**Kick-off: four-axis delta picking robot**

A packer of boxed goods wants robots hung over its belts to sort and case packs that people now lift by hand. It runs the lines itself and pays for every repair, so worn joint parts must be changed on the hung robot with hand tools, within 30 minutes a joint. A collision should cost cheap parts, not a new arm.

**Work**
- Payload 15 kg with gripper, centre of mass up to 120 mm below the tool face.
- Working diameter 1200 mm over at least 100 mm of height, and at least 800 mm across at 250 mm below the zone's top. The zone starts no more than 1.1 m under the mounting face.
- 80 cycles a minute with full load, over 25 mm up, 305 mm across, 25 mm down and back.
- Turn a 15 kg carton of 300 x 200 mm by half a turn within 0.7 s.
- Return to a place within 1 mm.

**Site**
- Dry hall, fenced cell, IP40. 220 V, with 3750 W for the motors.
- When power is cut, no arm may drop. After a week off, the robot starts without being set up again.
- Mass up to 120 kg; the frames carry no more.

**Interfaces**
- Frame: six M14 bolts in three pairs at 120 degrees. The bolts of a pair are 66 mm apart, on radii of 244 and 286 mm, with a 10 mm dowel midway.
- Grippers: ISO 9409-1-40-4-M6, and air through a 6 mm tube.
- The control cabinet exists. Its power and encoder cables end in PG21 and PG16 glands.

**Making**
We build 300 a year. Build cost should stay under 8,000 euros without the cabinet. We are robot builders with our own machine shop; its mills have three axes, and one fitter assembles each robot.

# The design

## What the zone and the load ask

I take 2 g at the tool for 80 cycles a minute. The moving mass is about 19.0 kg: 15 of load, 2.7 of platform with its drive and flange, and half the rods. That needs 19.0 x 19.6 = 372 N sideways and 186 N upward.

Arms of 380 mm and rods of 880 mm put the zone's top 987 mm under the mounting face. There an arm rises 34.5 degrees at most, at a radius of about 440 mm. At the rim 130 mm lower, the opposite arm is 82.7 degrees down. At 300 mm down and 950 mm across it is 82. The shoulders get 35 up and 83 down.

At the rim a rod swings sideways by asin(600/880) = 43 degrees. Rods of 800 mm would swing 48.6, past the 45 I allow the joints.

## Main choices

| Question | Chosen | Rejected, and why |
|---|---|---|
| Where the tool motor stands | On the platform; motor and reducer weigh 1.3 kg, or 26 N at 2 g | Motor on the base with a telescopic shaft: from shoulder height, 411 mm of stroke and joints bent 42 degrees, both wearing |
| Rod joints | Open cups sprung onto balls | Bolted spherical rod ends: most tilt far less than 43 degrees, and a crash bends something |
| Shoulder reducer | Two-stage planetary, 40:1, 2 arcmin at most | Strain wave: no backlash, but dear at 400 N m; I accept some play to hold the cost. One stage of 10:1 gives only about 39 N m |
| Base | One iron casting | Aluminium saves over 30 kg that the 120 kg limit does not ask for, and costs more |

## Shoulders within 3750 W

Three motors of 1.2 kW and one of 150 W use the whole allowance. A shoulder motor gives 4 N m x 40 x 0.94 = 150 N m rated, at 3000/40 = 75 rpm, or 450 degrees/s. The reducer's limit sets the peak at 400 N m.

With arms level the rods lean 35 degrees. The leading pair pulls 372/(0.575 x 1.5) + 186/(3 x 0.818) = 507 N, which asks 507 x 0.380 x 0.818 = 158 N m. With the inertia of arm and rotor I estimate 230 N m at peak and 100 to 150 rms, so heat has little margin.

The arm's middle plane is 46.5 mm from the middle of the reducer's bearings, so 507 N tilts them with 24 N m. A far rod pulling alone tilts them with 950 x 0.1015 = 96 N m, taking my estimate of 950 N for one rod at the zone's edge. Swung 43 degrees sideways, the same rod would also pull along the shoulder axis and tilt them with 950 x 0.682 x 0.380 = 246 N m. The supplier must confirm all three. At 400 N m the arm sees about 20 MPa in its own plane. Eight M5 screws on a 135 mm circle hold each reducer: 400/(0.0675 x 8) = 741 N of shear each.

Each shoulder motor has a spring brake and an absolute encoder.

## Rods that come off in a crash

Each cup tilts with its rod, so the rod's force always runs across the cup. The cup reaches 2 mm past the ball's centre to keep that force inside the rim. But the contact spreads onto the round wall further in, which wedges the ball toward the mouth. Against that, and the rod's own 0.43 kg x 19.6 = 8 N at 2 g, the springs pull 150 N at each end; at the zone's edge 150 x cos 43 = 110 N of it press into the cup. Whether that holds a rod at 950 N must be worked out before release; if it doesn't, the springs must be stronger.

Two springs give the 150 N, each 7.5 N/mm and stretched 10 mm. They go on last with a puller, 4 mm further and at 105 N, so the fitter never spreads a sprung pair by hand. Acetal liners run dry on 22 mm balls. An M5 screw from behind pushes a worn liner out.

Carbon tube of 22 x 18 mm weighs 148 g a rod; the same tube in aluminium would weigh 258 g.

## Turning the carton

The carton has 15/12 x (0.3² + 0.2²) = 0.16 kg m². The 0.48 N m motor alone would need about 2 s for half a turn. A strain wave reducer of 50:1 gives 16 N m and 720 degrees/s: 3.14/12.6 + 12.6/98 = 0.38 s, before the drive's own inertia. Tilt on its crossed roller bearing is 294 N x 0.1645 m = 48 N m, against 64 allowed.

## Materials and processes at 300 a year

| Piece | Material | Process, and what it asks |
|---|---|---|
| Base | Cast iron | Sand cast, 8 mm walls, 1 degree of draft; open top for the core |
| Top cover | Aluminium 5052 | Laser cut |
| Box plate | Steel S235 | Laser cut, tapped |
| Connector box | Aluminium 6061 | Milled; flutes wide enough for a long cutter |
| Cable rail | Galvanised steel | Laser cut, bent |
| Encoder board | FR4 | Etched, assembled |
| Motor adapter, 3 | Aluminium 6061 | Turned, drilled |
| Pod shells, 3 + 3 | ABS | Moulded; 900 of each a year carry the tools |
| Upper arm, 3 | Aluminium A356 | Sand cast, parted in its middle plane, milled |
| Ball stud, 12 | Stainless 420 | Turned, ball hardened and ground |
| Rod end, 12 | Aluminium 6061 | Turned, milled open |
| Cup liner, 12 | Acetal | Turned |
| Spring link, 24; yoke pin, 24 | Steel DC01; stainless 303 | Stamped; turned |
| Spring, 12 | Spring steel | Coiled |
| Platform | Aluminium 7075 | Milled from plate |
| Lead mast | Steel S235 | Laser cut, bent |
| Tool flange | Steel C45 | Turned, drilled |

Our mills have three axes, so the base's pads and dowel holes are cut first. They then locate the casting on an angle fixture for its three reducer seats.

Motors, reducers, carbon tube, connectors, fittings and the vents' wire mesh are bought. The mesh comes cut to size and is glued into the lower shells.

## Getting power past moving joints

The cabinet's cables stay in a box that is the hood of one plug: push it on, tighten four screws. Behind its plate, clips hold the eight motor and encoder cables, with slack to draw the plate out by 120 mm. A lithium cell inside the box keeps the encoders' counts.

Two 5 mm leads and the 6 mm air tube follow arm 3 and one rod to a mast above the tool motor. Their moving corners are laid at 45 mm, nine lead diameters.

## Assembly and service

1. Fit sockets, reducers, adapters, arms and motors to the base.
2. Fit the box plate, clip and strap the cables, plug on the box and close the top.
3. Build the platform. Pin the arms level, lay the rods on their balls, then hook on the springs.
4. Dress the moving lines, store the encoder zeros and fit the pods.

For a liner, prop the platform, unhook the springs, lift off the rod and push the liner out. For a motor, pin the arm level, since the brake leaves with the motor. Then take off the pod and plugs, loosen the clamp screw and undo four flange screws. Nothing under the top cover needs service.

## Check against the brief

| Target | Verdict |
|---|---|
| Zone | Met: 1200 mm over 130 mm, about 1020 mm across at 250 mm, top at 987 mm |
| 15 kg, centre 120 mm down | To be confirmed by the suppliers: tilt at the tool bearing is 48 of 64 N m, but axial load comes on top, and the shoulder bearings are open |
| 80 cycles a minute | To be tested; the peak of 230 against 400 N m is for level arms, so the zone's edge has still to be calculated; rms torque may reach the rating |
| Half turn in 0.7 s | To be tested; 0.38 s calculated |
| Return within 1 mm | To be tested; a shoulder backlash of 3 arcmin would allow 0.63 mm at the centre, but up to about 1.15 mm at the edge of the zone's floor if all three arms take it up the wrong way. So the shoulder reducers have 2 arcmin at most, which costs more: 1.15 x 2/3 = 0.77 mm, and the whole robot is still to be tested |
| 120 kg | Met by estimate, 105 kg |
| 220 V, 3750 W | Met: 3 x 1200 + 150 = 3750 W rated |
| IP40 | Met; the pods' vents are over 3 mm wide, where a 1 mm wire must not enter, and the cable ways lead on into the base, so a steel mesh with openings of 0.8 mm covers the vents from inside. It slows the air, so the motors' heat has to be tested with it |
| No drop | Brakes fitted; holding to be tested |
| Start after a week | Met: 2400 mAh/0.1 mA = 24,000 h |
| Frame, gripper, air, glands | Met: bolts 66 mm apart on radii of 244 and 286 mm, 10 mm dowel midway; four M6 on 40 mm; 6 mm tube; PG21 and PG16 threads |
| Joint repair in 30 minutes | To be tested |
| One fitter | To be tried on the first robot; the base hangs from three M14 eye bolts |
| Cheap collisions | To be tested; rods pull off |
| 8,000 euros | Not costed; suppliers' prices must be added up first; iron base, planetary reducers and plain liners serve it |

These weak spots stay open:
- Nothing but the springs retains a rod, so a crash can drop one on the belt. Each rod needs a tether at both ends, which isn't in the model yet.
- The shoulders have no hard stops. Above the zone a rod can reach the mast from a radius of about 680 mm, so the controller must hold the platform inside the zone, in jogging too. If it fails, an arm can run on and hit whoever is jogging, so each shoulder must get buffered stops just outside 35 degrees up and 83 down, worked out for 400 N m and the swing of arm, rotor and loaded platform. The model below still lacks these stops, which holds up its release.
- The lifting threads sit in 32 mm bosses among 8 mm walls. The first casting gets cut through one; if the iron is porous there, the bosses must change before anything is lifted by them.
- The moving leads' life is unproven; they need an endurance run at their 45 mm bends.

design.py (build123d, millimetres) builds the pieces and their assembly, and ends with product, the parts list, where each made piece names the folder of its shop programs. Part 1 of 3:

FILE: design.py
"""Four-axis delta picking robot: 1200 mm working diameter, 15 kg payload."""
import functools
import math

from build123d import *


# ---- Linkage. Arm 1 points to -y; all three arms stand level. The zone is 1200 across for 130 down, and 950 across at 300 down
SHOULDER_R = 192
ARM_L = 380
ROD_L = 880
PAIR_W = 110
WRIST_R = 66
ARM_UP, ARM_DOWN = 35, 83
SIDE_SWING, TOOL_TURN = 45, 360
THIRDS, SIDES = (0, 120, 240), (-1, 1)
ROD_LEAN = math.degrees(math.asin((SHOULDER_R + ARM_L - WRIST_R) / ROD_L))
PLATFORM_Z = 52
SHOULDER_Z = PLATFORM_Z + ROD_L * math.cos(math.radians(ROD_LEAN))

# ---- Base. Heights from the shoulder axes; x along the axis of arm 1, from the middle of that arm
DRAFT = 1  # of cast and moulded walls
LEAN = math.tan(math.radians(DRAFT))
BASE_WALL = 8
BODY_R, RIM_W, RIM_EDGE = 329, 22, 3
LOBE_X, FLANK, FLANK_TURN = 5.5, 165, 15
LOBE_CORNER, NOTCH_CORNER, BASE_BLEND, NECK_BLEND = 18, 33, 5.5, 4.5
PAD_TOP, RIM_TOP, PARTING, RIM_BOTTOM = 270, 260, 240, 224
DISH_EDGE, DISH_FLOOR, DISH_KNEE, DISH_BLEND = 203, 142, 184, 165
CONE_TOP_R, CONE_END_R, CONE_END = 139, 73, 77
PAD_IN, PAD_OUT, PAD_AT, PAD_L = 172, 217, -170, 108
MOUNT_HOLE, MOUNT_OUT, MOUNT_PITCH = 15, 202, 66  # for M14 bolts
PAD_DOWEL, PAD_DOWEL_L = 10, 12  # between the bolts: they index the casting in its fixture and the robot on its frame
LIFT_AT, LIFT_THREAD, LIFT_DEPTH, LIFT_BOSS = (24, -310), 14, 21, 32  # for M14 eye bolts
HATCH_INSET, HATCH_R, HATCH_CORNER, LEDGE_W = 20, 275, 28, 15  # the top is open over all three lobes, where the core stands on its print
COVER_T, COVER_PLAY, PRY_AT, PRY_D, PRY_DEPTH = 2, 1, -232, 22, 4
EARTH_AT, EARTH_TOP, EARTH_BOSS = (130, -120), 250, 22  # across and along the pad of lobe 1
LUG_BACK, LUG_FACE, LUG_R, LUG_EDGE = 30, 93, 95, 8
LUG_LEDGE, LUG_FACE_TOP = 7, 90
BULGE_X, BULGE_Z = 133, 116
WAY_X, WAY_W = (53, 85), 60  # cored cable way
POSTS_X, POST_Y, POST_TOP, POST_D = (69, 108), -88, 160, 14  # cast posts for cable clips: one before each lug, and a second before lug 3
HAUNCH_X, HAUNCH_Z = 79, 48  # the lug is cored out above its chamber
NECK_X, NECK_Z, NECK_FACE, NECK_ROOT = 134, 189, 342, 183
NECK_W, NECK_H, NECK_CORNER = 154, 121, 11
NECK_BORE = (130, 104, 20)
RATING_X, RATING_AT, RATING_SEAT, RATING_HOLES, RIVET_HOLE = 208, (299, 183), (81, 67), (64, 55), 2.5

# ---- Shoulder drive, along its axis. Flange reducer of size 110, servo motor of frame 80
RATIO, LAST_RATIO = 40, 5
RING_D, PLANET_PIN, STAGES = 80, 12, [(41.5, 16, 30), (64, 10, 34.3)]  # each stage: where, how wide, its planets' pitch circle
OUTPUT_AT, OUTPUT_D, OUTPUT_BORE, OUTPUT_PCD = 20, 80, 40, 63  # ISO 9409-1-63
SEAT_AT, SEAT_D, FLANGE_D, FLANGE_T, FLANGE_PCD = 49, 110, 145, 8, 135
CHAMBER_D, SPIGOT_PLAY = 164, 0.04
REDUCER_D, REDUCER_END, REDUCER_RECESS = 100, 120, 70
ADAPTER_D, ADAPTER_L, ADAPTER_BORE, ADAPTER_PCD, ADAPTER_SPIGOT, ADAPTER_SINK = 104, 30, 54, 86, 8, 14
GROOVE_D, GROOVE_W, GROOVE_AT = 66.8, 2.65, -4  # for an O-ring 66 x 2
CLAMP_D, CLAMP_AT, CLAMP_OFFSET, CLAMP_SEAT, CLAMP_ACCESS = 44, 17, 14.5, 6, 10
MOTOR_AT, MOTOR_RECESS = REDUCER_END + ADAPTER_L, 4
MOTOR_W, MOTOR_L, MOTOR_PILOT, MOTOR_PCD, MOTOR_SHAFT, MOTOR_SHAFT_L = 80, 192, 70, 90, 19, 35
CAP_L, PLUG_TONGUE, PLUG_GRIP, POWER_PLUG, SIGNAL_PLUG = 30, 4, 0.06, (20, 26, 17), (16, 20, 14)
CABLE_X, POWER_CABLE, SIGNAL_CABLE, CABLE_BEND = 14, 9, 6, 3.3  # fixed cables bend at so many diameters
POWER_DROP, SIGNAL_DROP, LEAD_DROP = 63, 76, 112  # where they come down through the cored way; the fourth axis's leads no further out in the lug
WRAP_T, WRAP_FROM, WRAP_TO, STRAP_AT, STRAP_W, STRAP_T = 1, 120, 138, 6, 7.6, 1.5
MOTOR_POWER, MOTOR_SIGNAL = (Pos(x, MOTOR_W / 2 + 5, MOTOR_L - back) * Rot(-90, 0, 0) for x, back in ((-CABLE_X, 48), (CABLE_X, 17)))
ZERO_AT, ZERO_PIN = (-62, 0), 6  # a pin through arm and lug holds the arm level while its encoder's zero is stored

# ---- Pod shells. Heights from their seam; a row is height, tip and half the width at the root
SEAM = -12
SHELL_WALL = 3
CROWN_EDGE, KEEL_EDGE, THROAT_EDGE = 13, 18, 12
SHELL_ROOT = 77
UPPER_ROWS = [(0, 463, 84), (24, 458, 83), (44, 442, 80.5), (60, 419, 78), (74, 393, 75), (84, 366, 68), (89, 336, 56)]
LOWER_ROWS = [(0, 461, 84), (-31, 451, 81.5), (-62, 430, 77), (-88, 403, 71.5), (-117, 361, 63), (-143, 317, 52), (-162, 285, 40), (-172, 266, 26)]
THROAT = [(LUG_FACE, 92.5), (122, 108), (141, 132), (153, 160), (171, 196)]
EAR_T, EAR_SLOPE = 3.5, 0.011
UPPER_EARS, LOWER_EARS = (85, 94), (88, -7)
WELLS = [(154, 75), (154, -75), (339, 64), (339, -64), (454, 0)]
WELL_W, WELL_LEDGE = 15, 3
BOSS_D, INSERT_D, INSERT_L = 10.4, 5, 8
VENT_AT, VENT_PITCH, VENTS, VENT_FROM = 179, 43, 3, 43
MESH_AT, MESH, MESH_OPENING = (236.5, -69.5), (131, 111, 0.5), 0.8  # over the three vents of a flank, with an edge of 6 for the glue

# ---- Upper arm
ARM_W, HUB_R, TIP_R = 35, 46, 14
ARM_BACK_R, ARM_BELLY_R = 1200, 680
ARM_FLANGE, ARM_EDGE = 6, 1.5
ARM_WEB = 25  # thick against side load and twist
ARM_POCKETS = [(70, 218), (233, 346)]
HUB_BORE, HUB_SPIGOT, HUB_SINK = 28, 5, 7
CROSS_W, CROSS_D = 60, 21
CLIPS_AT = [(-55, 27), (-225.5, 22)]

# ---- Ball joints, rods and spring yokes
BALL_D, STUD_NECK, COLLAR_D, COLLAR_L, COLLAR_FLATS, FLATS_FROM = 22, 10, 17, 8, 15, 1.5
STUD_THREAD, STUD_L, STUD_RELIEF = 10, 19, 3.15
STUD_REACH = (PAIR_W - CROSS_W) / 2
CUP_D, SLEEVE_D, SLEEVE_END, SLOPE, SLOPE_BLEND = 40, 28, 83, (18, 42), 10
CUP_LAND = 2  # the cup reaches so far past the ball's centre, so that the rod's force bears inside its rim
LINER_D, LINER_H, LINER_CORNER, LINER_GRIP, EJECTOR_THREAD = 28, 14.5, 12, 0.03, 5
LINER_PLAY, LINER_LEAD, LINER_RELIEF = 0.06, 0.4, 8  # on the ball; its lead-in; the hollow at its pole
TUBE_D, PIVOT_AT = 22, 53
TUBE_BORE, TUBE_SEAT, TUBE_SHORT, GLUE_GAP, GLUE_VENT = 18, 60, 0.5, 0.2, 3
BUSH_D, BUSH_L = 8, 30
PIN_D, PIN_PLAY, PIN_L, PIN_GROOVE, PIN_GROOVE_W, PIN_THREAD_L = 6, 0.08, 30.4, 5, 2.5, 7.5
LINK_L, LINK_W, LINK_T, LINK_HOLE = 30, 12, 2, 3.2
SPRING_D, SPRING_WIRE, SPRING_COILS, SPRING_FREE, SPRING_OFFSET = 14, 2, 12.5, 47, 7.4  # 7.5 N/mm, and 75 N as fitted
TUBE_FROM = TUBE_SEAT + TUBE_SHORT
PIN_SPAN = PAIR_W - 2 * LINK_L
SPRING_L = PIN_SPAN + PIN_GROOVE + SPRING_WIRE

# ---- Platform and fourth axis. Heights from the plane of the balls
BAR, BAR_EDGE, DECK_TOP = 20, 3, 3
BAR_ROOT = 5.5  # between bars and deck
WRIST_TURN, WRIST_RATIO = 15, 50
WRIST_SEAT, WRIST_FLANGE_D, WRIST_FLANGE_T, WRIST_PCD, WRIST_SINK = 76, 96, 7, 85, 4  # strain wave reducer of size 17
WRIST_OUTPUT_D, WRIST_OUTPUT_T, WRIST_OUTPUT_AT, WRIST_OUTPUT_PCD, WRIST_OUTPUT_BORE = 68, 7.5, -20, 60, 40
WRIST_BEARING, FLEXSPLINE_D, SPLINE_AT = (50, 66, 8.5, 16.5), 43, (20, 26.5)  # heights from the output face
WRIST_MOTOR_AT, WRIST_MOTOR_W, WRIST_MOTOR_L, WRIST_MOTOR_PCD = 32, 40, 82, 46
WRIST_CLAMP = (22, 44, 7, 3)  # the hub's diameter and height, its screw's offset and seat
WRIST_SQUARE, WRIST_ACCESS = 14, 6  # the square under the motor, and the plugged way through it to that screw
WRIST_PLUGS = [(14, 18, 7), (15, 13, 7)]  # power and encoder: neither tongue enters the other's socket
WRIST_SOCKETS = [Pos(-WRIST_MOTOR_W / 2 - 1, y, z) * Rot(90, -90, 0) for y, z in ((-5, 36), (5, 70))]
TOOL_D, TOOL_FACE = 50, -PLATFORM_Z  # 50 h8 of ISO 9409-1-40-4-M6
TOOL_PCD, TOOL_THREAD, TOOL_RECESS, TOOL_RECESS_H, TOOL_DOWEL = 40, 6, 25, 6, 6  # ISO 9409-1-40-4-M6
TOOL_COLLAR, TOOL_PILOT, TOOL_BORE, KEY_D = 5, 3, 22, 4
MARK_W, MARK_DEPTH, MARK_TURN = 1.5, 0.4, 67.5  # a notch in the collar and a line under the platform meet at the fourth axis's zero

# ---- Air and the fourth axis's two leads, from sockets in the back of lug 3 along arm 3 and one of its rods
AIR_TUBE, WRIST_CABLE, FLEX_BEND = 6, 5, 45
LINES = [(AIR_TUBE, -9), (WRIST_CABLE, 8.5), (WRIST_CABLE, 14)]  # air, encoder, power: diameter, and place beside a clip's screw
OUTLETS_Y, OUTLETS_X, INLET_AT = 118, (-30, 0, 30), 80
AIR_THREAD, SIGNAL_THREAD, POWER_THREAD = (14, 1), (10, 0.75), (16, 1.5)  # of the bulkheads, in the casting
SIGNAL_NOSE, POWER_NOSE, OUTLET_L, OUTLET_PLUG_L = 8, 12, 12, 26  # M8 and M12 connectors of IEC 61076-2
AIR_L, UNION_D, UNION_L = 13, 10.5, 32
CLIP_W, CLIP_T, TIE_W, TIE_FAN, TIES_AT, MOTOR_TIE_AT = 14, 2, 16, 24, (190, 365, 540), 54
TIE_TURN = -150  # before the last strap the lines wind over their rod to its outer side, so that their loop stays off the other rod
MAST_AT, MAST_W, MAST_T, MAST_KNEE, MAST_FOOT, MAST_HOLES = 30, 20, 3, 98, 45, (31, 39)  # it takes the lines high above the lower springs; sizes from its heel
MAST_LEAN, MAST_NECK = 25, 54  # its neck leans over the motor's axis, out of all six rods' sweep, and bows the loop's slack away from arm 3
LEAD_CLAMP, LEAD_CLAMP_AT, LEAD_MOUTH = (36, 5, 14), 46, 1.5  # its place along the neck
ARCH_FROM, ARCH_RISE, ARCH_STEP = 230, 20, 7  # the loop from rod to mast: its first corner above the lower ball, its last beyond the clamp, and the step from line to line
ARCH_SIDE, ARCH_W, ARCH_H = 125, 90, 280  # its top corner beside the platform's axis, toward arm 3 and above the balls

# ---- Connector box, on the neck's face. It is the hood of one plug, and stays on the cabinet's two cables
PLATE_T, PLATE_EDGE, PLATE_SCREWS = 6, 1.5, (135, 101)
BOX_W, BOX_H, BOX_L, BOX_FOOT = 130, 88, 82, 7
BOX_CORNER, BOX_EDGE = 3, 2
BOX_SCREWS, FLUTE = (117, 75), 13
FLUTE_R = 7.5  # for a long cutter
BOX_END, BOX_ROOM, BOX_MOUTH = 8, (97, 82, 11), (124, 56, 7.5)
GLANDS = [((-13, -11), 28.3, 25.4 / 16), ((22, 15), 22.5, 25.4 / 18)]  # place, thread and pitch: PG21 and PG16 of DIN 40430, for the glands of the power and the encoder cable
FRAME, FRAME_SCREWS, FRAME_GAP = (96, 34, 12), (104, 27), 20  # modular heavy-duty connector of size 24 B; the gap lies between the seats of its two frames
FRAME_AT, FRAME_EAR, FRAME_PLAY, FRAME_CORNER = (0, -10), 3, 0.6, 2  # off centre, so that the box goes on one way only
MODULE, MODULE_PLACES = (14.6, 28, 17), 6
POWER_PINS, SIGNAL_PINS = (2.5, 6, 4), (1.6, 3, 8)  # diameter, pitch, and rows of two
CELL_AT, CELL_D, CELL_L, CELL_LIFT = (0, 27), 14.5, 50.5, 9  # an AA cell of IEC 60086, inside the box
HOLDER, HOLDER_SCREWS = (57, 17, 11.5), 66
GROMMET_AT, GROMMET_D, CELL_LEAD = (54.5, 20.5), 11, 2.5  # the hole passes the lead's plug, a JST XHP-2 of 7.3 x 5.7
BOARD_AT, BOARD, BOARD_CORNER, BOARD_T, BOARD_SCREWS, STANDOFF_L = (0, 27), (104, 36), 3, 1.6, (96, 28), 12  # behind the plate
BOARD_HOLE, BOARD_CELL, BOARD_PLUGS = 3.2, (-36, -12), [(22, -12), (10.5, 12), (31, 12), (-31, 12), (-10.5, 12)]  # the cell's plug, and J1 to J5
EARTH_BAR_AT, EARTH_BAR, EARTH_BAR_SCREWS, EARTH_WAYS, EARTH_PITCH = (-18, -41.5), (68, 7, 7), 59, 6, 8  # behind the plate
RAIL_AT, RAIL, RAIL_T, RAIL_SCREWS, PILLAR_L = (0, 15), (126, 40, 22), 2, [(-58, -7), (58, -7)], 55  # behind the board; all eight cables are clipped to it
RAIL_CLIPS, RAIL_CLIPS_AT = [(36, -1), (-6, -1), (21, 1), (-21, 1)], 13  # each pair of clips: its place along the rail, and its flange
P_BAND, P_WALL, P_TAB, P_REACH = 9, 1.5, 1.6, 7  # rubber-lined clips of DIN 3016, two to a screw

PITCH = {3: 0.5, 4: 0.7, 5: 0.8, 6: 1, 10: 1.5, 14: 2}
DOWEL_GRIP = {4: 0.01, 6: 0.02}
CLEAR = {3: 3.4, 4: 4.5, 5: 5.5, 6: 6.6}
UP = (Align.CENTER, Align.CENTER, Align.MIN)
DOWN = (Align.CENTER, Align.CENTER, Align.MAX)


def polar(radius, angle):
    return radius * math.cos(math.radians(angle)), radius * math.sin(math.radians(angle))


def ring(pcd, count, start=0):
    return [polar(pcd / 2, start + k * 360 / count) for k in range(count)]


def corners(width, height):
    return [(a * width / 2, b * height / 2) for a, b in ((1, 1), (-1, 1), (-1, -1), (1, -1))]


def both_sides(y, z):
    return [(y, z), (-y, z)]


FLANGE_SCREWS = ring(FLANGE_PCD, 8, 22.5)
HUB_DOWEL, *HUB_SCREWS = ring(OUTPUT_PCD, 8)
ADAPTER_SCREWS = ring(ADAPTER_PCD, 4)
PLATFORM_STUDS = [Pos(s * CROSS_W / 2, -WRIST_R) * Rot(0, s * 90, 0) for s in SIDES]
EAR_SCREWS = both_sides(UPPER_EARS[0], UPPER_EARS[1] + SEAM) + both_sides(LOWER_EARS[0], LOWER_EARS[1] + SEAM)
MOUNT_HOLES = [(MOUNT_OUT, PAD_AT + s * MOUNT_PITCH / 2) for s in (-1, 1)]
PAD_DOWEL_AT = (MOUNT_OUT, PAD_AT)
COVER_MIDDLE = HATCH_INSET - LEDGE_W / 2
COVER_SCREWS = [tuple(at.rotate(Axis.Z, turn))[:2] for turn in THIRDS for at in (
    Vector(LOBE_X + COVER_MIDDLE, -205), Vector(*polar(HATCH_R + LEDGE_W / 2, -64)), *[Vector(FLANK - COVER_MIDDLE, y).rotate(Axis.Z, FLANK_TURN) for y in (-175, -40)])]
PRY_NOTCH = (LOBE_X + HATCH_INSET - LEDGE_W, PRY_AT)
EARTH_TAB = Rot(0, 0, FLANK_TURN) * Pos(*EARTH_AT, EARTH_TOP)
WRIST_SCREWS = ring(WRIST_PCD, 6)
TOOL_FIXING = ring(WRIST_OUTPUT_PCD, 8)
TOOL_KEY = polar(WRIST_OUTPUT_PCD / 2, 157.5)
TOOL_SCREWS = ring(TOOL_PCD, 4, 45)
UNION_AT = (-6, (WRIST_MOTOR_W + UNION_D) / 2)
MAST = Rot(0, 0, THIRDS[2]) * Pos(0, -MAST_AT, BAR / 2)
MAST_SCREWS = [MAST * Pos(0, -y) for y in MAST_HOLES]
MAST_BEND = Pos(0, 0, MAST_KNEE) * Rot(-MAST_LEAN, 0, 0)
LINES_MIDDLE = (LINES[0][1] + LINES[-1][1]) / 2
MAST_SEAT = MAST_BEND * Pos(-LINES_MIDDLE, 0, LEAD_CLAMP_AT)
POSTS = [Rot(0, 0, turn) * Pos(x, POST_Y, POST_TOP) for turn, x in [*[(turn, POSTS_X[0]) for turn in THIRDS], (THIRDS[2], POSTS_X[1])]]
*POWER_MODULES, _, SIGNAL_MODULE = [(k - (MODULE_PLACES - 1) / 2) * MODULE[0] for k in range(MODULE_PLACES)]
FRAME_HOLES = [(FRAME_AT[0] + x, FRAME_AT[1] + y) for x, y in corners(*FRAME_SCREWS)]
SOCKET_SCREWS = FRAME_HOLES + [(CELL_AT[0] + s * HOLDER_SCREWS / 2, CELL_AT[1]) for s in SIDES]
PILLARS = [(RAIL_AT[0] + x, RAIL_AT[1] + y) for x, y in RAIL_SCREWS]
RAIL_SEATS = [Pos(x, side * RAIL[1] / 2, RAIL_CLIPS_AT) * Rot(-90 * side, 0, 0) for x, side in RAIL_CLIPS]
STANDOFFS = [(BOARD_AT[0] + x, BOARD_AT[1] + y) for x, y in corners(*BOARD_SCREWS)]
BAR_SCREWS = [(EARTH_BAR_AT[0] + s * EARTH_BAR_SCREWS / 2, EARTH_BAR_AT[1]) for s in SIDES]
EARTH_TERMINALS = [(k - (EARTH_WAYS - 1) / 2) * EARTH_PITCH for k in range(EARTH_WAYS)]
DRIVE = Plane(origin=(0, -SHOULDER_R, 0), x_dir=(0, 1, 0), z_dir=(1, 0, 0))
NECK = Plane(Rot(0, 0, THIRDS[2]) * Plane(origin=(NECK_X, NECK_FACE, NECK_Z), x_dir=(-1, 0, 0), z_dir=(0, 1, 0)).location)
RATING = Plane(Rot(0, 0, THIRDS[2]) * Plane(origin=(RATING_X, *RATING_AT), x_dir=(0, 1, 0), z_dir=(1, 0, 0)).location)


def turned(*points):
    """A solid of revolution about z from (radius, z) corners; a third number rounds that corner."""
    with BuildPart() as part:
        with BuildSketch(Plane.XZ) as half:
            with BuildLine():
                Polyline(*[p[:2] for p in points], close=True)
            make_face()
            for r, z, radius in (p for p in points if len(p) > 2):
                fillet(half.vertices().sort_by_distance((r, z, 0))[0], radius)
        revolve(axis=Axis.Z)
    return part.part


def drilled(d, depth):
    """The room of a drilled hole, from z = 0 down, with the point of a 140 degree drill."""
    return turned((0, 0), (d / 2, 0), (d / 2, -depth), (0, -depth - d / 2 * math.tan(math.radians(20))))


def tapped(d, depth, drill_depth=None):
    """The room of a tapped hole: the thread, and the core hole beyond it."""
    core, end = (d - PITCH[d]) / 2, drill_depth or depth + 3 * PITCH[d]
    return turned((0, 0), (d / 2, 0), (d / 2, -depth), (core, -depth), (core, -end), (0, -end - core * math.tan(math.radians(20))))


# ======== Base

def base_plan(grow, radius=BODY_R, corner=LOBE_CORNER):
    """Three lobes with a notch for each arm; grow moves the outline outward."""
    reach = 2 * BODY_R
    normal = Vector(*polar(1, THIRDS[2] + FLANK_TURN))
    root = Vector(LOBE_X - grow, (FLANK + grow - normal.X * (LOBE_X - grow)) / normal.Y)
    with BuildSketch() as plan:
        Circle(radius + grow)
        with PolarLocations(0, 3):
            Polygon(root, root + Vector(normal.Y, -normal.X) * reach, root + Vector(0, -reach), align=None, mode=Mode.SUBTRACT)
        by_radius = plan.vertices().sort_by_distance((0, 0, 0))
        fillet(by_radius[:3], NOTCH_CORNER - grow)
        fillet([v for v in plan.vertices() if Vector(v).length > radius + grow - 0.01], corner + grow)
    return plan.sketch


def hatch_plan(grow):
    """The opening in the top of the base."""
    return base_plan(grow - HATCH_INSET, HATCH_R + HATCH_INSET, HATCH_CORNER + HATCH_INSET)


def dish(inset):
    """The underside of the body: a shallow bowl with a cone in its middle."""
    slope = (DISH_EDGE - DISH_FLOOR) / (BODY_R - DISH_KNEE)
    out, floor = BODY_R + RIM_W, DISH_FLOOR + inset
    return turned((0, CONE_END + inset), (CONE_END_R - inset * 0.4, CONE_END + inset, 22 - inset), (CONE_TOP_R - inset * 0.4, floor, 11 + inset),
                  (DISH_KNEE - inset * 0.2, floor, DISH_BLEND - inset), (out, floor + slope * (out - DISH_KNEE + inset * 0.2)), (out, PAD_TOP), (0, PAD_TOP))


def lug_outline(top):
    """The lug seen along its axis: round below, with flanks that open upward."""
    side = polar(LUG_R, -DRAFT)
    wide = side[0] + (top - side[1]) * LEAN
    with BuildSketch() as outline:
        with BuildLine():
            ThreePointArc((-side[0], side[1]), (0, -LUG_R), side)
            Polyline(side, (wide, top), (-wide, top), (-side[0], side[1]))
        make_face()
    return outline.sketch


def lug_back(z):
    """Where the lug's drafted back lies at that height."""
    return LUG_BACK - (z + LUG_R) * LEAN


def bulkheads():
    """Place and thread of the air, encoder and power outlets on the drafted back of lug 3, and of the air inlet on its outer flank."""
    drive = Rot(0, 0, THIRDS[2]) * DRIVE.location
    outlets = [drive * Pos(x, OUTLETS_Y, lug_back(OUTLETS_Y)) * Rot(180 - DRAFT, 0, 0) for x in OUTLETS_X]
    inlet = drive * Rot(0, 0, DRAFT) * Pos(-LUG_R, OUTLETS_Y, INLET_AT) * Rot(0, -90, 0)
    return list(zip([*outlets, inlet], (AIR_THREAD, SIGNAL_THREAD, POWER_THREAD, AIR_THREAD)))


def lug():
    """The lug of arm 1 with the bulge for its cables."""
    top = RIM_BOTTOM + 4
    with BuildPart() as part:
        extrude(DRIVE * lug_outline(top), 2 * BULGE_X)
        with BuildSketch(Plane.XZ):
            Polygon((LUG_BACK, -LUG_R - 1), (LUG_FACE, -LUG_R - 1), (LUG_FACE, LUG_FACE_TOP), (LUG_FACE + LUG_LEDGE, LUG_FACE_TOP), (BULGE_X, BULGE_Z),
                    (BULGE_X + (top - BULGE_Z) * LEAN, top), (lug_back(top), top), align=None)
        extrude(amount=BODY_R, mode=Mode.INTERSECT)
        fillet([e for e in part.edges() if e.center().Z < top - 1 and (e.bounding_box().max.X < LUG_BACK + 1 or e.center().X > BULGE_X + 0.1)], LUG_EDGE)
    return part.part


def neck_outline():
    """The neck's section, widest at the parting."""
    high, half = PARTING - NECK_Z, NECK_W / 2
    with BuildSketch() as outline:
        Polygon((half, high), (half - (NECK_H / 2 - high) * LEAN, NECK_H / 2), (-half + (NECK_H / 2 - high) * LEAN, NECK_H / 2), (-half, high),
                (-half + (NECK_H / 2 + high) * LEAN, -NECK_H / 2), (half - (NECK_H / 2 + high) * LEAN, -NECK_H / 2), align=None)
        fillet(outline.vertices().group_by(Axis.Y)[0], NECK_CORNER)
        fillet(outline.vertices().group_by(Axis.Y)[-1], NECK_CORNER - 2)
    return outline.sketch


def pad_outline(grow=0):
    with BuildSketch() as outline:
        with Locations(Rot(0, 0, FLANK_TURN) * Pos((PAD_IN + PAD_OUT) / 2, PAD_AT)):
            RectangleRounded(PAD_OUT - PAD_IN + 2 * grow, PAD_L + 2 * grow, 7 + grow)
    return outline.sketch


@functools.cache
def base_skin():
    """The outside of the base as one solid."""
    with BuildPart() as bowl:
        extrude(Pos(0, 0, RIM_BOTTOM + 1) * base_plan(0), RIM_BOTTOM - CONE_END + 2, dir=(0, 0, -1), taper=DRAFT)
        add(dish(0), mode=Mode.INTERSECT)
        fillet([e for e in bowl.edges() if DISH_FLOOR - 0.5 < e.bounding_box().min.Z and e.bounding_box().max.Z < DISH_EDGE + 1 and on_wall(bowl.part, e)], 6.5)
    with BuildPart() as rim:
        extrude(Pos(0, 0, PARTING) * base_plan(RIM_W), PARTING - RIM_BOTTOM, dir=(0, 0, -1), taper=DRAFT)
        fillet(rim.edges().group_by(Axis.Z)[0], 11)
        extrude(Pos(0, 0, PARTING) * base_plan(RIM_W), RIM_TOP - PARTING, dir=(0, 0, 1), taper=DRAFT)
        fillet(rim.edges().group_by(Axis.Z)[-1], RIM_EDGE)
    with BuildPart() as neck:
        extrude(NECK * neck_outline(), NECK_FACE - NECK_ROOT, dir=-NECK.z_dir)
    lugs = [Rot(0, 0, turn) * lug() for turn in THIRDS]
    with BuildPart() as skin:
        add(bowl.part)
        for features, blend in (([rim.part], BASE_BLEND), (lugs, BASE_BLEND), ([neck.part], NECK_BLEND)):
            before = skin.part
            add(features)
            fillet(new_edges(before, *features, combined=skin.part), blend)
        for turn in THIRDS:
            extrude(Rot(0, 0, turn) * Pos(0, 0, PARTING) * pad_outline(), PAD_TOP - PARTING, dir=(0, 0, 1), taper=DRAFT)
    return skin.part


def on_wall(solid, edge):
    """True for an edge between an upright face and one that looks down."""
    spot = edge.position_at(0.5)
    ups = sorted(abs(f.normal_at(spot).Z) for f in solid.faces() if any(edge.is_same(e) for e in f.edges()))
    return ups[0] < 0.1 and ups[-1] > 0.5


@functools.cache
def base_room():
    """The cored hollow of body, lugs and neck."""
    deck, w = RIM_TOP - BASE_WALL, BASE_WALL
    with BuildPart() as hollow:
        floor, half = LUG_FACE_TOP + w, LUG_R + 2 - w
        with BuildSketch(Plane.XZ.offset(SHOULDER_R)) as side:
            Polygon((lug_back(HAUNCH_Z) + w, HAUNCH_Z), (HAUNCH_X, HAUNCH_Z), (HAUNCH_X, floor), (LUG_FACE + 5, floor), (BULGE_X - w, BULGE_Z + 3), (BULGE_X - w, RIM_BOTTOM),
                    (lug_back(RIM_BOTTOM) + w, RIM_BOTTOM), align=None)
            fillet(side.vertices(), 6)
        extrude(amount=half, both=True)
        with BuildSketch(DRIVE) as arch:
            with Locations((0, HAUNCH_Z)):
                Rectangle(2 * half, RIM_TOP, align=(Align.CENTER, Align.MIN))
            Circle(CHAMBER_D / 2 + w, mode=Mode.SUBTRACT)
            fillet(arch.vertices().group_by(Axis.Y)[0], 4)
        extrude(amount=BULGE_X, mode=Mode.INTERSECT)
        with BuildSketch(Plane.XY.offset(CHAMBER_D / 2 - 15)):
            with Locations((sum(WAY_X) / 2 + 0.5, -SHOULDER_R)):
                RectangleRounded(WAY_X[1] - WAY_X[0] - 1, WAY_W, 6)
        extrude(amount=40)
    with BuildPart() as rim:
        # The rim is hollow too, but solid behind the pads
        extrude(Pos(0, 0, deck) * base_plan(RIM_W - w), deck - RIM_BOTTOM - w, dir=(0, 0, -1))
        fillet(rim.edges().group_by(Axis.Z)[0] + rim.edges().group_by(Axis.Z)[-1], 5)
        for turn in THIRDS:
            extrude(Rot(0, 0, turn) * Pos(0, 0, RIM_BOTTOM) * pad_outline(RIM_W - w), PAD_TOP - RIM_BOTTOM, dir=(0, 0, 1), mode=Mode.SUBTRACT)
    with BuildPart() as room:
        extrude(Pos(0, 0, deck) * base_plan(-w), deck - CONE_END, dir=(0, 0, -1), taper=DRAFT)
        add(dish(w), mode=Mode.INTERSECT)
        fillet([e for e in room.edges() if e.bounding_box().max.Z < deck - w and on_wall(room.part, e)], w / 2)
        add(rim.part)
        with PolarLocations(0, 3):
            add(hollow.part)
        with BuildSketch(NECK.offset(1)):
            RectangleRounded(*NECK_BORE)
        extrude(amount=NECK_ROOT + w - 1 - NECK_FACE)
        extrude(Pos(0, 0, deck) * hatch_plan(0), w + 1, dir=(0, 0, 1))
        with BuildSketch(Plane(EARTH_TAB).offset(3)):
            with Locations((FLANK / 2 - EARTH_AT[0] / 2, 0)):
                SlotCenterToCenter(FLANK - EARTH_AT[0], EARTH_BOSS)
        extrude(amount=-18, mode=Mode.SUBTRACT)
        with BuildSketch(Plane.XY.offset(RIM_TOP)):
            with PolarLocations(0, 3), Locations(LIFT_AT):
                Circle(LIFT_BOSS / 2)
        extrude(amount=RIM_BOTTOM - RIM_TOP, mode=Mode.SUBTRACT)
        high = POST_TOP - CONE_END
        with Locations(*POSTS):
            Cone(POST_D / 2 + 2 * high * LEAN, POST_D / 2, high, align=DOWN, mode=Mode.SUBTRACT)
        fillet([e for e in room.edges(Select.LAST) if e.length > 1 and e.bounding_box().max.Z < POST_TOP - 1], 3)
    return room.part


def make_base():
    with BuildPart() as base:
        add(base_skin())
        add(base_room(), mode=Mode.SUBTRACT)
        for turn in THIRDS:
            drive = Plane(Rot(0, 0, turn) * DRIVE.location)
            # Reducer seat, chamber and screws
            with Locations(drive):
                add(turned((0, 0), (SEAT_D / 2, 0), (SEAT_D / 2, SEAT_AT - 1), (SEAT_D / 2 + 1, SEAT_AT), (CHAMBER_D / 2, SEAT_AT), (CHAMBER_D / 2, LUG_FACE + 1), (0, LUG_FACE + 1)), mode=Mode.SUBTRACT)
            with Locations(drive.offset(SEAT_AT)), Locations(*FLANGE_SCREWS):
                add(tapped(5, 14), mode=Mode.SUBTRACT)
            with Locations(drive.offset(SEAT_AT)), Locations(ZERO_AT):
                Cylinder(ZERO_PIN / 2, SEAT_AT, align=DOWN, mode=Mode.SUBTRACT)
            with Locations(drive.offset(LUG_FACE)), Locations(*EAR_SCREWS):
                add(tapped(4, 9), mode=Mode.SUBTRACT)
            with Locations(Rot(0, 0, turn + FLANK_TURN) * Pos(0, 0, PAD_TOP)), Locations(*MOUNT_HOLES):
                Cylinder(MOUNT_HOLE / 2, PAD_TOP - PARTING, align=DOWN, mode=Mode.SUBTRACT)
            with Locations(Rot(0, 0, turn + FLANK_TURN) * Pos(*PAD_DOWEL_AT, PAD_TOP)):
                add(drilled(PAD_DOWEL, PAD_DOWEL_L), mode=Mode.SUBTRACT)
            with Locations(Rot(0, 0, turn) * Pos(*LIFT_AT, RIM_TOP)):
                add(tapped(LIFT_THREAD, LIFT_DEPTH), mode=Mode.SUBTRACT)
            with Locations(Rot(0, 0, turn) * Pos(*PRY_NOTCH, RIM_TOP)):
                Cylinder(PRY_D / 2, PRY_DEPTH, align=DOWN, mode=Mode.SUBTRACT)
        extrude(Pos(0, 0, RIM_TOP) * hatch_plan(LEDGE_W), COVER_T, dir=(0, 0, -1), mode=Mode.SUBTRACT)
        with Locations((0, 0, RIM_TOP)), Locations(*COVER_SCREWS):
            Cylinder(4 / 2, BASE_WALL + 1, align=DOWN, mode=Mode.SUBTRACT)
        with Locations(EARTH_TAB):
            Cylinder(EARTH_BOSS / 2 + 2, 4, align=UP, mode=Mode.SUBTRACT)
            add(tapped(5, 9), mode=Mode.SUBTRACT)
        with Locations(*POSTS):
            add(tapped(4, 9), mode=Mode.SUBTRACT)
        for at, (d, _) in bulkheads():
            with Locations(at * Pos(0, 0, 1)):
                Cylinder(d / 2, BASE_WALL + 5, align=DOWN, mode=Mode.SUBTRACT)
        with Locations(NECK), Locations(*corners(*PLATE_SCREWS)):
            add(tapped(4, 12), mode=Mode.SUBTRACT)
        # Seat and rivet holes for the rating plate; the seat is sunk into the drafted wall
        with BuildSketch(RATING):
            RectangleRounded(*RATING_SEAT, 3.5)
        extrude(amount=NECK_BLEND + 2, mode=Mode.SUBTRACT)
        with Locations(RATING), Locations(*corners(*RATING_HOLES)):
            add(drilled(RIVET_HOLE, 5), mode=Mode.SUBTRACT)
    return base.part


def make_top_cover():
    """Closes the cable space; nothing under it needs service."""
    with BuildPart() as cover:
        with BuildSketch():
            add(hatch_plan(LEDGE_W - COVER_PLAY))
            with Locations(*COVER_SCREWS):
                Circle(CLEAR[4] / 2, mode=Mode.SUBTRACT)
        extrude(amount=COVER_T)
    return cover.part


def make_encoder_board():
    """Shares out the encoder lines and keeps the encoders' counts on the cell."""
    with BuildPart() as board:
        with BuildSketch():
            RectangleRounded(*BOARD, BOARD_CORNER)
            with Locations(*corners(*BOARD_SCREWS)):
                Circle(BOARD_HOLE / 2, mode=Mode.SUBTRACT)
        extrude(amount=BOARD_T)
    return board.part


def frame_window():
    with BuildSketch() as window:
        with Locations(FRAME_AT):
            RectangleRounded(FRAME[0] + FRAME_PLAY, FRAME[1] + FRAME_PLAY, FRAME_CORNER)
    return window.sketch


def make_box_plate():
    with BuildPart() as plate:
        with BuildSketch():
            RectangleRounded(NECK_W, NECK_H, NECK_CORNER)
        extrude(amount=PLATE_T)
        fillet(plate.edges().group_by(Axis.Z)[-1], PLATE_EDGE)
        # Window for the sockets' frame; holes for box, frame, cell holder, board, earth bar, rail and the cell's lead
        extrude(frame_window(), PLATE_T, mode=Mode.SUBTRACT)
        for spots, d in ((SOCKET_SCREWS + STANDOFFS, 3), (corners(*BOX_SCREWS) + BAR_SCREWS, 4), (PILLARS, 5), ([GROMMET_AT], GROMMET_D)):
            with Locations(*spots):
                Hole(d / 2)
        with Locations((0, 0, PLATE_T)), Locations(*corners(*PLATE_SCREWS)):
            CounterSinkHole(CLEAR[4] / 2, 9 / 2, counter_sink_angle=90)
    return plate.part


def make_cable_rail():
    """A channel that takes the cables' weight and pull off the sockets and the board; its web lies on z = 0."""
    length, width, depth = RAIL
    with BuildPart() as rail:
        with BuildSketch(Plane.YZ):
            with Locations((0, depth)):
                RectangleRounded(width, 2 * depth, 2 * RAIL_T)
                RectangleRounded(width - 2 * RAIL_T, 2 * (depth - RAIL_T), RAIL_T, mode=Mode.SUBTRACT)
            Rectangle(width, 2 * depth, mode=Mode.INTERSECT)
        extrude(amount=length / 2, both=True)
        with Locations(*RAIL_SCREWS):
            Hole(CLEAR[5] / 2)
        with Locations(*RAIL_SEATS):
            Hole(CLEAR[4] / 2, RAIL_T)
    return rail.part


def box_outline():
    """The box with a flute for a screw in each corner."""
    with BuildSketch() as outline:
        Rectangle(BOX_W, BOX_H)
        with Locations(*corners(BOX_W, BOX_H)):
            RectangleRounded(2 * FLUTE, 2 * FLUTE, FLUTE_R, mode=Mode.SUBTRACT)
        fillet([v for v in outline.vertices() if abs(v.X) > BOX_W / 2 - 0.01 or abs(v.Y) > BOX_H / 2 - 0.01], BOX_CORNER)
    return outline.sketch


def make_connector_box():
    with BuildPart() as box:
        extrude(box_outline(), BOX_L, dir=(0, 0, 1))
        fillet(box.edges().group_by(Axis.Z)[-1], BOX_EDGE)
        with BuildSketch():
            RectangleRounded(BOX_W, BOX_H, BOX_CORNER)
        extrude(amount=BOX_FOOT)
        # Room for the cables' cores, and a wider mouth, on whose floor the plug's frame is screwed
        for outline, depth in ((BOX_ROOM, BOX_L - BOX_END), (BOX_MOUTH, FRAME_GAP)):
            with BuildSketch():
                RectangleRounded(*outline)
            extrude(amount=depth, mode=Mode.SUBTRACT)
        with Locations(*[Pos(x, y, FRAME_GAP) * Rot(180, 0, 0) for x, y in FRAME_HOLES]):
            add(tapped(3, 7), mode=Mode.SUBTRACT)
        with Locations(*corners(*BOX_SCREWS)):
            Cylinder(CLEAR[4] / 2, BOX_FOOT, align=UP, mode=Mode.SUBTRACT)
        for at, d, _ in GLANDS:
            with Locations(at):
                Hole(d / 2)
    return box.part


# ======== Pods

def pod_section(z, tip, half):
    """A level section of a pod: nearly straight flanks and a round nose."""
    length = tip - SHELL_ROOT
    with BuildSketch(Plane.XY.offset(z)) as section:
        with BuildLine():
            for side in (1, -1):
                Bezier((SHELL_ROOT, side * half), (SHELL_ROOT + 0.6 * length, side * 0.96 * half), (tip, side * 0.88 * half), (tip, 0))
            Line((SHELL_ROOT, half), (SHELL_ROOT, -half))
        make_face()
    return section.sketch


@functools.cache
def pod_body(upper, inset=0):
    """The body of one shell; with an inset, the room inside it, which runs past the seam."""
    rows, way = (UPPER_ROWS, 1) if upper else (LOWER_ROWS, -1)
    if inset:
        inner = []
        for k, (z, tip, half) in enumerate(rows):
            a, b = rows[max(k - 1, 0)], rows[min(k + 1, len(rows) - 1)]
            nose, flank = ((a[i] - b[i]) / abs(b[0] - a[0]) for i in (1, 2))
            drop = inset if k == len(rows) - 1 else inset * nose / math.hypot(1, nose) * 0.8 if k else 1
            inner.append((z - way * drop, tip - inset * math.hypot(1, nose) + drop * nose, half - inset * math.hypot(1, flank) + drop * flank))
        rows = inner
    with BuildPart() as body:
        loft([pod_section(*row) for row in rows])
        fillet(body.edges().group_by(Axis.Z)[-upper].filter_by(GeomType.LINE, reverse=True), (CROWN_EDGE if upper else KEEL_EDGE) - inset)
        if not upper:
            add(throat(inset), mode=Mode.INTERSECT)
            fillet([e for e in body.faces().filter_by(GeomType.REVOLUTION).edges() if e.center().X > LUG_FACE], THROAT_EDGE - inset)
    return body.part


def throat(inset=0):
    """The trumpet about the shoulder axis with which the lower shell closes on the round lug."""
    ((x0, r0), *rest), end = THROAT, LOWER_ROWS[0][1] + 10
    points = [(x0 + inset * 0.3, r0 - inset), *[(x + inset * a, r - inset * b) for (x, r), (a, b) in zip(rest, ((0.6, 0.8), (0.85, 0.5), (0.9, 0.4), (0.8, 0.6)))]]
    with BuildPart() as part:
        with BuildSketch(Plane.XY.offset(-SEAM)):
            with BuildLine():
                Spline((x0 - 10, points[0][1] - 2), *points)
                Polyline(points[-1], (end, points[-1][1]), (end, 0), (x0 - 10, 0), (x0 - 10, points[0][1] - 2))
            make_face()
        revolve(axis=Axis((0, 0, -SEAM), (1, 0, 0)))
    return part.part


def ear_face(z):
    """Where the drafted free side of a shell's flange lies, so high above or below the seam."""
    return LUG_FACE + EAR_T - abs(z) * EAR_SLOPE


def ear(upper):
    """The flange with which a shell lies on its lug."""
    high = LUG_FACE_TOP - SEAM - 1 if upper else -LUG_R - SEAM - 1
    with BuildPart() as part:
        with BuildSketch(Plane.YZ.offset(LUG_FACE)):
            if upper:
                Polygon((LUG_R, 0), (LUG_R - high * LEAN, high), (high * LEAN - LUG_R, high), (-LUG_R, 0), align=None)
            else:
                with Locations((0, -SEAM)):
                    Circle(LUG_R)
        extrude(amount=EAR_T)
        with BuildSketch(Plane.XZ):
            Polygon((LUG_FACE - 1, 0), (ear_face(0), 0), (ear_face(high), high), (LUG_FACE - 1, high), align=None)
        extrude(amount=LUG_R + 1, both=True, mode=Mode.INTERSECT)
    return part.part


def ear_holes(upper):
    with BuildPart() as part:
        with Locations(Plane.YZ.offset(LUG_FACE)), Locations(*both_sides(*(UPPER_EARS if upper else LOWER_EARS))):
            Cylinder(CLEAR[4] / 2, 2 * EAR_T + 1)
    return part.part


def wells(width, start):
    """The five grooves in the lower shell through which a driver reaches the seam's screws."""
    with BuildPart() as part:
        for x, y in WELLS:
            way = math.copysign(90, y) if y else 0
            with BuildSketch(Plane.XY.offset(start)) as groove:
                with Locations(Pos(x, y) * Rot(0, 0, way) * Pos(10, 0)):
                    SlotCenterToCenter(20, width)
            extrude(groove.sketch, 120, dir=(0, 0, -1), taper=-DRAFT)
    return part.part


def vents(side, reach=LUG_R):
    """Three bent slots through one flank; they widen outward."""
    with BuildSketch() as outline:
        with Locations(*[(VENT_AT + k * VENT_PITCH, 0) for k in range(VENTS)]):
            Polygon((-2, -34), (27.5, -119), (31, -119), (8, -35), (14.5, -21), (11, -20), align=None)
        fillet([v for v in outline.vertices() if -38 < v.Y < -31], 9)
    with BuildPart() as part:
        extrude(Plane.XZ.offset(VENT_FROM) * outline.sketch, reach - VENT_FROM, dir=(0, -1, 0), taper=-DRAFT)
    return part.part if side < 0 else part.part.mirror(Plane.XZ)


@functools.cache
def shell_skin(upper):
    """The outside of a shell as one solid, without vents and holes."""
    with BuildPart() as skin:
        add(pod_body(upper))
        if not upper:
            add(wells(WELL_W, -WELL_LEDGE), mode=Mode.SUBTRACT)
        split(bisect_by=Plane.YZ.offset(LUG_FACE))
        add(ear(upper))
    return skin.part


@functools.cache
def shell_room(upper):
    """The room inside a shell, with its bosses or the backs of its wells."""
    with BuildPart() as room:
        add(pod_body(upper, SHELL_WALL))
        if upper:
            # Tubes up to the roof, for M4 heat-set inserts
            bore, boss, roof = INSERT_D / 2, BOSS_D / 2, UPPER_ROWS[-1][0]
            with Locations(*WELLS):
                add(turned((bore, -2), (boss, -2), (boss + 0.8, roof), (bore - 0.7, roof), (bore, INSERT_L + 1)), mode=Mode.SUBTRACT)
        else:
            add(wells(WELL_W + 2 * SHELL_WALL - 1, 2), mode=Mode.SUBTRACT)
    return room.part


def make_upper_shell():
    with BuildPart() as shell:
        add(shell_skin(True))
        add(shell_room(True), mode=Mode.SUBTRACT)
        add(ear_holes(True), mode=Mode.SUBTRACT)
    return shell.part


def make_lower_shell():
    with BuildPart() as shell:
        add(shell_skin(False))
        add(shell_room(False), mode=Mode.SUBTRACT)
        add([vents(side) for side in SIDES], mode=Mode.SUBTRACT)
        with Locations(*WELLS):
            Cylinder(CLEAR[4] / 2, WELL_LEDGE, align=DOWN, mode=Mode.SUBTRACT)
        add(ear_holes(False), mode=Mode.SUBTRACT)
    return shell.part


def make_vent_mesh(side):
    """Wire cloth on the inside of one flank of the lower shell, drawn as a plain sheet."""
    (x, z), (length, height, thick) = MESH_AT, MESH
    room, gap = pod_body(False, SHELL_WALL), GLUE_GAP / 2
    with BuildPart() as mesh:
        with Locations((x, side * LUG_R / 2, z)):
            Box(length, LUG_R, height)
        add(Pos(0, -side * gap) * room, mode=Mode.INTERSECT)
        add(Pos(0, -side * (gap + thick)) * room, mode=Mode.SUBTRACT)
    return mesh.part


# ======== Arms, rods and platform

def arm_outline(inset=0):
    """Hub and tip, joined by an arched back and a hollow belly. The arm points to -x."""
    hub, tip = Vector(0, 0), Vector(-ARM_L, 0)
    touch = []
    for big, way in ((ARM_BACK_R, -1), (ARM_BELLY_R, 1)):
        a, b = big + way * HUB_R, big + way * TIP_R
        along = (a * a - b * b + ARM_L ** 2) / (2 * ARM_L)
        centre = Vector(-along, -math.sqrt(a * a - along * along))
        touch.append([end + (centre - end).normalized() * way * (r - inset) for end, r in ((hub, HUB_R), (tip, TIP_R))] + [centre + Vector(0, big + way * inset).rotate(Axis.Z, 5 * (way < 0))])
    (back_hub, back_tip, back), (belly_hub, belly_tip, belly) = touch
    with BuildSketch() as outline:
        with BuildLine():
            ThreePointArc(belly_hub, (HUB_R - inset, 0), back_hub)
            ThreePointArc(back_hub, back, back_tip)
            ThreePointArc(back_tip, (inset - ARM_L - TIP_R, 0), belly_tip)
            ThreePointArc(belly_tip, belly, belly_hub)
        make_face()
    return outline.sketch

@functools.cache
def arm_casting():
    """The arm's cast shape, parted in its middle plane."""
    half = ARM_W / 2
    with BuildSketch() as pockets:
        for near, far in ARM_POCKETS:
            with Locations((-(near + far) / 2, 0)):
                Rectangle(far - near, 4 * HUB_R)
        add(arm_outline(ARM_FLANGE), mode=Mode.INTERSECT)
        fillet(pockets.vertices(), 6.5)
    with BuildPart() as side:
        extrude(arm_outline(), half, dir=(0, 0, 1), taper=DRAFT)
        for face in pockets.faces():
            with BuildPart(mode=Mode.SUBTRACT) as pocket:
                extrude(Pos(0, 0, half) * face, half - ARM_WEB / 2, dir=(0, 0, -1), taper=2 * DRAFT)
                fillet(pocket.edges().group_by(Axis.Z)[0], 3)
        fillet(side.edges().group_by(Axis.Z)[-1], ARM_EDGE)
        with Locations((-ARM_L, 0, half)):
            Cone(CROSS_D / 2 + 1, CROSS_D / 2, CROSS_W / 2 - half, align=UP)
        Cone(HUB_BORE / 2, HUB_BORE / 2 + half * 2 * LEAN, half, align=UP, mode=Mode.SUBTRACT)
        mirror(about=Plane.XY)
    return side.part


def make_upper_arm():
    half = ARM_W / 2
    with BuildPart() as arm:
        add(arm_casting())
        # Hub face and spigot for the reducer's output
        bore, spigot, end = HUB_BORE / 2 + half * 2 * LEAN, (OUTPUT_BORE - SPIGOT_PLAY) / 2, OUTPUT_AT + HUB_SPIGOT
        add(turned((bore, half), (OUTPUT_D / 2 + 1.5, half), (OUTPUT_D / 2, OUTPUT_AT), (spigot, OUTPUT_AT), (spigot, end - 0.5), (spigot - 0.5, end), (bore + 0.3, end)))
        with Locations(Plane.XY.offset(-half).rotated((180, 0, 0))), Locations(*HUB_SCREWS):
            CounterBoreHole(CLEAR[6] / 2, 11 / 2, HUB_SINK)
        with Locations((*HUB_DOWEL, OUTPUT_AT)):
            add(drilled(6 - DOWEL_GRIP[6], 10), mode=Mode.SUBTRACT)
        with Locations(ZERO_AT):
            Hole(ZERO_PIN / 2)
        for flip in (0, 180):
            with Locations(Rot(flip, 0, 0) * Pos(-ARM_L, 0, CROSS_W / 2)):
                add(tapped(STUD_THREAD, STUD_L + 3, CROSS_W / 2 + 1), mode=Mode.SUBTRACT)
        with Locations(*[Pos(x, y, -half) * Rot(180, 0, 0) for x, y in CLIPS_AT]):
            add(tapped(4, 9), mode=Mode.SUBTRACT)
    return arm.part


def stud_outline(stock=0):
    """Half section of a ball stud, from the tip of its thread to the pole of the ball, which is centred on the origin."""
    r, seat, collar, thread = BALL_D / 2 + stock, -STUD_REACH, COLLAR_D / 2, STUD_THREAD / 2
    neck = (STUD_NECK / 2, -math.sqrt(r * r - STUD_NECK ** 2 / 4))
    with BuildSketch() as half:
        with BuildLine():
            Polyline((0, r), (0, seat - STUD_L), (thread - 1, seat - STUD_L), (thread, seat - STUD_L + 1), (thread, seat - STUD_RELIEF), (thread - 1.1, seat - STUD_RELIEF),
                     (thread - 1.1, seat), (collar, seat), (collar, seat + COLLAR_L), (neck[0], neck[1] - 2), neck)
            ThreePointArc(neck, (r, 0), (0, r))
        make_face()
        fillet([v for v in half.vertices() if abs(v.X - neck[0]) < 0.01 and v.Y > seat], 1.8)
    return half.sketch


def make_ball_stud():
    with BuildPart() as stud:
        revolve(Plane.XZ * stud_outline(), Axis.Z)
        with Locations(*[(s * (COLLAR_FLATS / 2 + 2), 0, FLATS_FROM - STUD_REACH) for s in (-1, 1)]):
            Box(4, COLLAR_D, COLLAR_L + 2, align=UP, mode=Mode.SUBTRACT)
    return stud.part


def rod_end_outline():
    """Half section of the turned blank of a rod end: a ball on a sleeve."""
    r, sleeve = CUP_D / 2, SLEEVE_D / 2
    waist = (sleeve, math.sqrt(r * r - sleeve * sleeve))
    with BuildSketch() as half:
        with BuildLine():
            Polyline(waist, (sleeve, SLEEVE_END - 0.5), (sleeve - 0.5, SLEEVE_END), (0, SLEEVE_END), (0, -r))
            ThreePointArc((0, -r), (r, 0), waist)
        make_face()
        fillet(half.vertices().sort_by_distance((*waist, 0))[0], 2.5)
    return half.sketch


def cup_relief():
    """What is cut from the blank's side: the ball down to the cup's mouth, and a slope that clears the stud."""
    mouth, far = ((x, SLOPE[0] + (SLOPE[1] - SLOPE[0]) * x / (SLEEVE_D / 2)) for x in (CUP_LAND, CUP_D))
    with BuildSketch() as relief:
        Polygon((CUP_LAND, -CUP_D), (CUP_D, -CUP_D), far, mouth, align=None)
        fillet(relief.vertices().sort_by_distance((*mouth, 0))[0], SLOPE_BLEND)
    return relief.sketch


def make_rod_end():
    """The cup opens toward +x; the sleeve for the tube lies along z."""
    bore = (TUBE_D + GLUE_GAP) / 2
    with BuildPart() as end:
        revolve(Plane.XZ * rod_end_outline(), Axis.Z)
        extrude(Plane.XZ * cup_relief(), CUP_D, both=True, mode=Mode.SUBTRACT)
        add(turned((0, TUBE_SEAT), (bore, TUBE_SEAT), (bore, SLEEVE_END - 0.5), (bore + 0.5, SLEEVE_END), (0, SLEEVE_END)), mode=Mode.SUBTRACT)
        with Locations((0, 0, PIVOT_AT)):
            Cylinder(GLUE_VENT / 2, TUBE_SEAT - PIVOT_AT, align=UP, mode=Mode.SUBTRACT)
        with Locations(Plane.YZ):
            seat = LINER_D / 2
            add(turned((0, CUP_LAND), (seat + 0.3, CUP_LAND), (seat, CUP_LAND - 0.3), (seat, -LINER_H, LINER_CORNER), (0, -LINER_H)), mode=Mode.SUBTRACT)
            # A screw in this thread pushes a worn liner out
            Cylinder(EJECTOR_THREAD / 2, CUP_D, align=DOWN, mode=Mode.SUBTRACT)
        with Locations(Pos(0, 0, PIVOT_AT) * Rot(90, 0, 0)):
            Cylinder(BUSH_D / 2, CUP_D, mode=Mode.SUBTRACT)
    return end.part


def liner_outline():
    """Half section of a liner: a half sphere with a straight land and a lead-in; the ball stands off its pole."""
    r, seat, relief = (LINER_D + LINER_GRIP) / 2, (BALL_D + LINER_PLAY) / 2, LINER_RELIEF / 2
    edge, floor = -math.sqrt(seat * seat - relief * relief), -seat - 0.3
    with BuildSketch() as half:
        with BuildLine():
            Polyline((relief, edge), (relief, floor), (0, floor), (0, -LINER_H), (r, -LINER_H), (r, CUP_LAND), (seat + LINER_LEAD, CUP_LAND), (seat, CUP_LAND - LINER_LEAD), (seat, 0))
            RadiusArc((seat, 0), (relief, edge), seat)
        make_face()
        fillet(half.vertices().sort_by_distance((r, -LINER_H, 0))[0], LINER_CORNER + 0.05)
    return half.sketch


def make_cup_liner():
    """A dry-running cup. Its round back leads it into the rod end, about 150 N press it home, and the sprung ball keeps it there."""
    with BuildPart() as liner:
        revolve(Plane.XZ * liner_outline(), Axis.Z)
    return liner.part


def make_spring_link():
    with BuildPart() as link:
        with BuildSketch():
            with Locations((LINK_L / 2, 0)):
                SlotCenterToCenter(LINK_L, LINK_W)
            with Locations((0, 0), (LINK_L, 0)):
                Circle(LINK_HOLE / 2, mode=Mode.SUBTRACT)
        extrude(amount=LINK_T)
    return link.part


def make_yoke_pin():
    """Its two grooves take the springs' hooks, or grease where it serves as the pivot."""
    with BuildPart() as pin:
        Cylinder((PIN_D - PIN_PLAY) / 2, PIN_L)
        chamfer(pin.edges().filter_by(GeomType.CIRCLE), 0.3)
        with Locations((0, 0, SPRING_OFFSET), (0, 0, -SPRING_OFFSET)):
            add(turned((PIN_GROOVE / 2, -PIN_GROOVE_W / 2), (PIN_D, -PIN_GROOVE_W / 2), (PIN_D, PIN_GROOVE_W / 2), (PIN_GROOVE / 2, PIN_GROOVE_W / 2)), mode=Mode.SUBTRACT)
        with Locations(Pos(0, 0, PIN_L / 2), Pos(0, 0, -PIN_L / 2) * Rot(180, 0, 0)):
            add(tapped(3, PIN_THREAD_L), mode=Mode.SUBTRACT)
    return pin.part


def make_spring():
    """Tension spring; a small eye at each end goes round its yoke pin."""
    with BuildPart() as spring:
        with BuildSketch():
            Circle(SPRING_D / 2)
            Circle(SPRING_D / 2 - SPRING_WIRE, mode=Mode.SUBTRACT)
        extrude(amount=SPRING_L)
        with Locations(*[Pos(0, 0, (SPRING_L + s * PIN_SPAN) / 2) * Rot(90, 0, 0) for s in SIDES]):
            Cylinder(PIN_D / 2, 2 * SPRING_D, mode=Mode.SUBTRACT)
    return spring.part


def platform_outline():
    """Three bars, and the deck between them."""
    inner, outer = BAR / 2 - WRIST_R, -BAR / 2 - WRIST_R
    one = [(-CROSS_W / 2, inner), (-CROSS_W / 2, outer), (CROSS_W / 2, outer), (CROSS_W / 2, inner)]
    with BuildSketch() as outline:
        Polygon(*[Vector(*p).rotate(Axis.Z, turn) for turn in THIRDS for p in one], align=None)
        fillet(outline.vertices().sort_by_distance((0, 0, 0))[:6], BAR_ROOT)
    return outline.sketch


def make_platform():
    with BuildPart() as platform:
        extrude(Pos(0, 0, -BAR / 2) * platform_outline(), BAR, dir=(0, 0, 1))
        chamfer([e for e in platform.edges().filter_by(GeomType.LINE) if abs(e.center().Z) > 1 and abs(e.length - CROSS_W) < 0.01 and e.center().length > WRIST_R], BAR_EDGE)
        with BuildSketch(Plane.XY.offset(DECK_TOP)):
            RegularPolygon(WRIST_R - BAR / 2, 3, major_radius=False, rotation=90)
        extrude(amount=BAR, mode=Mode.SUBTRACT)
        seat = WRIST_SEAT / 2
        add(turned((0, -BAR), (seat, -BAR), (seat, DECK_TOP - 0.5), (seat + 0.5, DECK_TOP), (0, DECK_TOP)), mode=Mode.SUBTRACT)
        with Locations(Rot(0, 0, WRIST_TURN)), Locations(*WRIST_SCREWS):
            Hole(4 / 2)
        with Locations(*MAST_SCREWS):
            add(tapped(4, 9), mode=Mode.SUBTRACT)
        with Locations(Rot(0, 0, WRIST_TURN + MARK_TURN) * Pos(0, 0, -BAR / 2)):
            Box(WRIST_R, MARK_W, 2 * MARK_DEPTH, align=(Align.MIN, Align.CENTER, Align.CENTER), mode=Mode.SUBTRACT)
        with PolarLocations(0, 3), Locations(*PLATFORM_STUDS):
            add(tapped(STUD_THREAD, STUD_L + 2, STUD_L + 6), mode=Mode.SUBTRACT)
    return platform.part


def make_lead_mast():
    """An angle that stands on bar 3 beside the fourth motor and leans over it; its heel is the origin."""
    knee, back = (0, MAST_KNEE), (-MAST_T, MAST_KNEE + MAST_T * math.tan(math.radians(MAST_LEAN / 2)))
    top = [tuple((MAST_BEND * Pos(0, y, MAST_NECK)).position)[1:] for y in (0, -MAST_T)]
    with BuildPart() as mast:
        with BuildSketch(Plane.YZ) as side:
            Polygon((0, 0), knee, *top, back, (-MAST_T, MAST_T), (-MAST_FOOT, MAST_T), (-MAST_FOOT, 0), align=None)
            for corner, radius in (((-MAST_T, MAST_T), MAST_T), ((0, 0), 2 * MAST_T), (knee, MAST_T), (back, 2 * MAST_T)):
                fillet(side.vertices().sort_by_distance((*corner, 0))[0], radius)
        extrude(amount=MAST_W / 2, both=True)
        fillet(mast.edges().filter_by(Plane.YZ).group_by(Axis.Z)[-1] + mast.edges().filter_by(Axis.Z).group_by(Axis.Y)[0], MAST_T)
        with Locations(*[(0, -y) for y in MAST_HOLES], MAST_SEAT * Rot(90, 0, 0)):
            Hole(CLEAR[4] / 2)
    return mast.part


def make_tool_flange():
    """Its tool face is z = 0."""
    seat, r, collar, pilot = WRIST_OUTPUT_AT - TOOL_FACE, TOOL_D / 2, WRIST_OUTPUT_D / 2, (WRIST_OUTPUT_BORE - SPIGOT_PLAY) / 2
    top, under, recess, bore = seat + TOOL_PILOT, seat - TOOL_COLLAR, TOOL_RECESS / 2, TOOL_BORE / 2
    with BuildPart() as flange:
        add(turned((bore, TOOL_RECESS_H), (recess, TOOL_RECESS_H), (recess, 0.5), (recess + 0.5, 0), (r - 0.5, 0), (r, 0.5), (r, under, 1), (collar, under), (collar, seat),
                   (pilot, seat), (pilot, top - 0.5), (pilot - 0.5, top), (bore, top)))
        with Locations(Rot(180, 0, 0)):
            with Locations(*TOOL_SCREWS):
                add(tapped(TOOL_THREAD, 10), mode=Mode.SUBTRACT)
            with Locations((TOOL_PCD / 2, 0)):
                add(drilled(TOOL_DOWEL, 8), mode=Mode.SUBTRACT)
        for spots, d in ((TOOL_FIXING, CLEAR[4]), ([TOOL_KEY], KEY_D - DOWEL_GRIP[KEY_D]), ([polar(collar, MARK_TURN)], MARK_W)):
            with Locations(*spots):
                Hole(d / 2)
    return flange.part
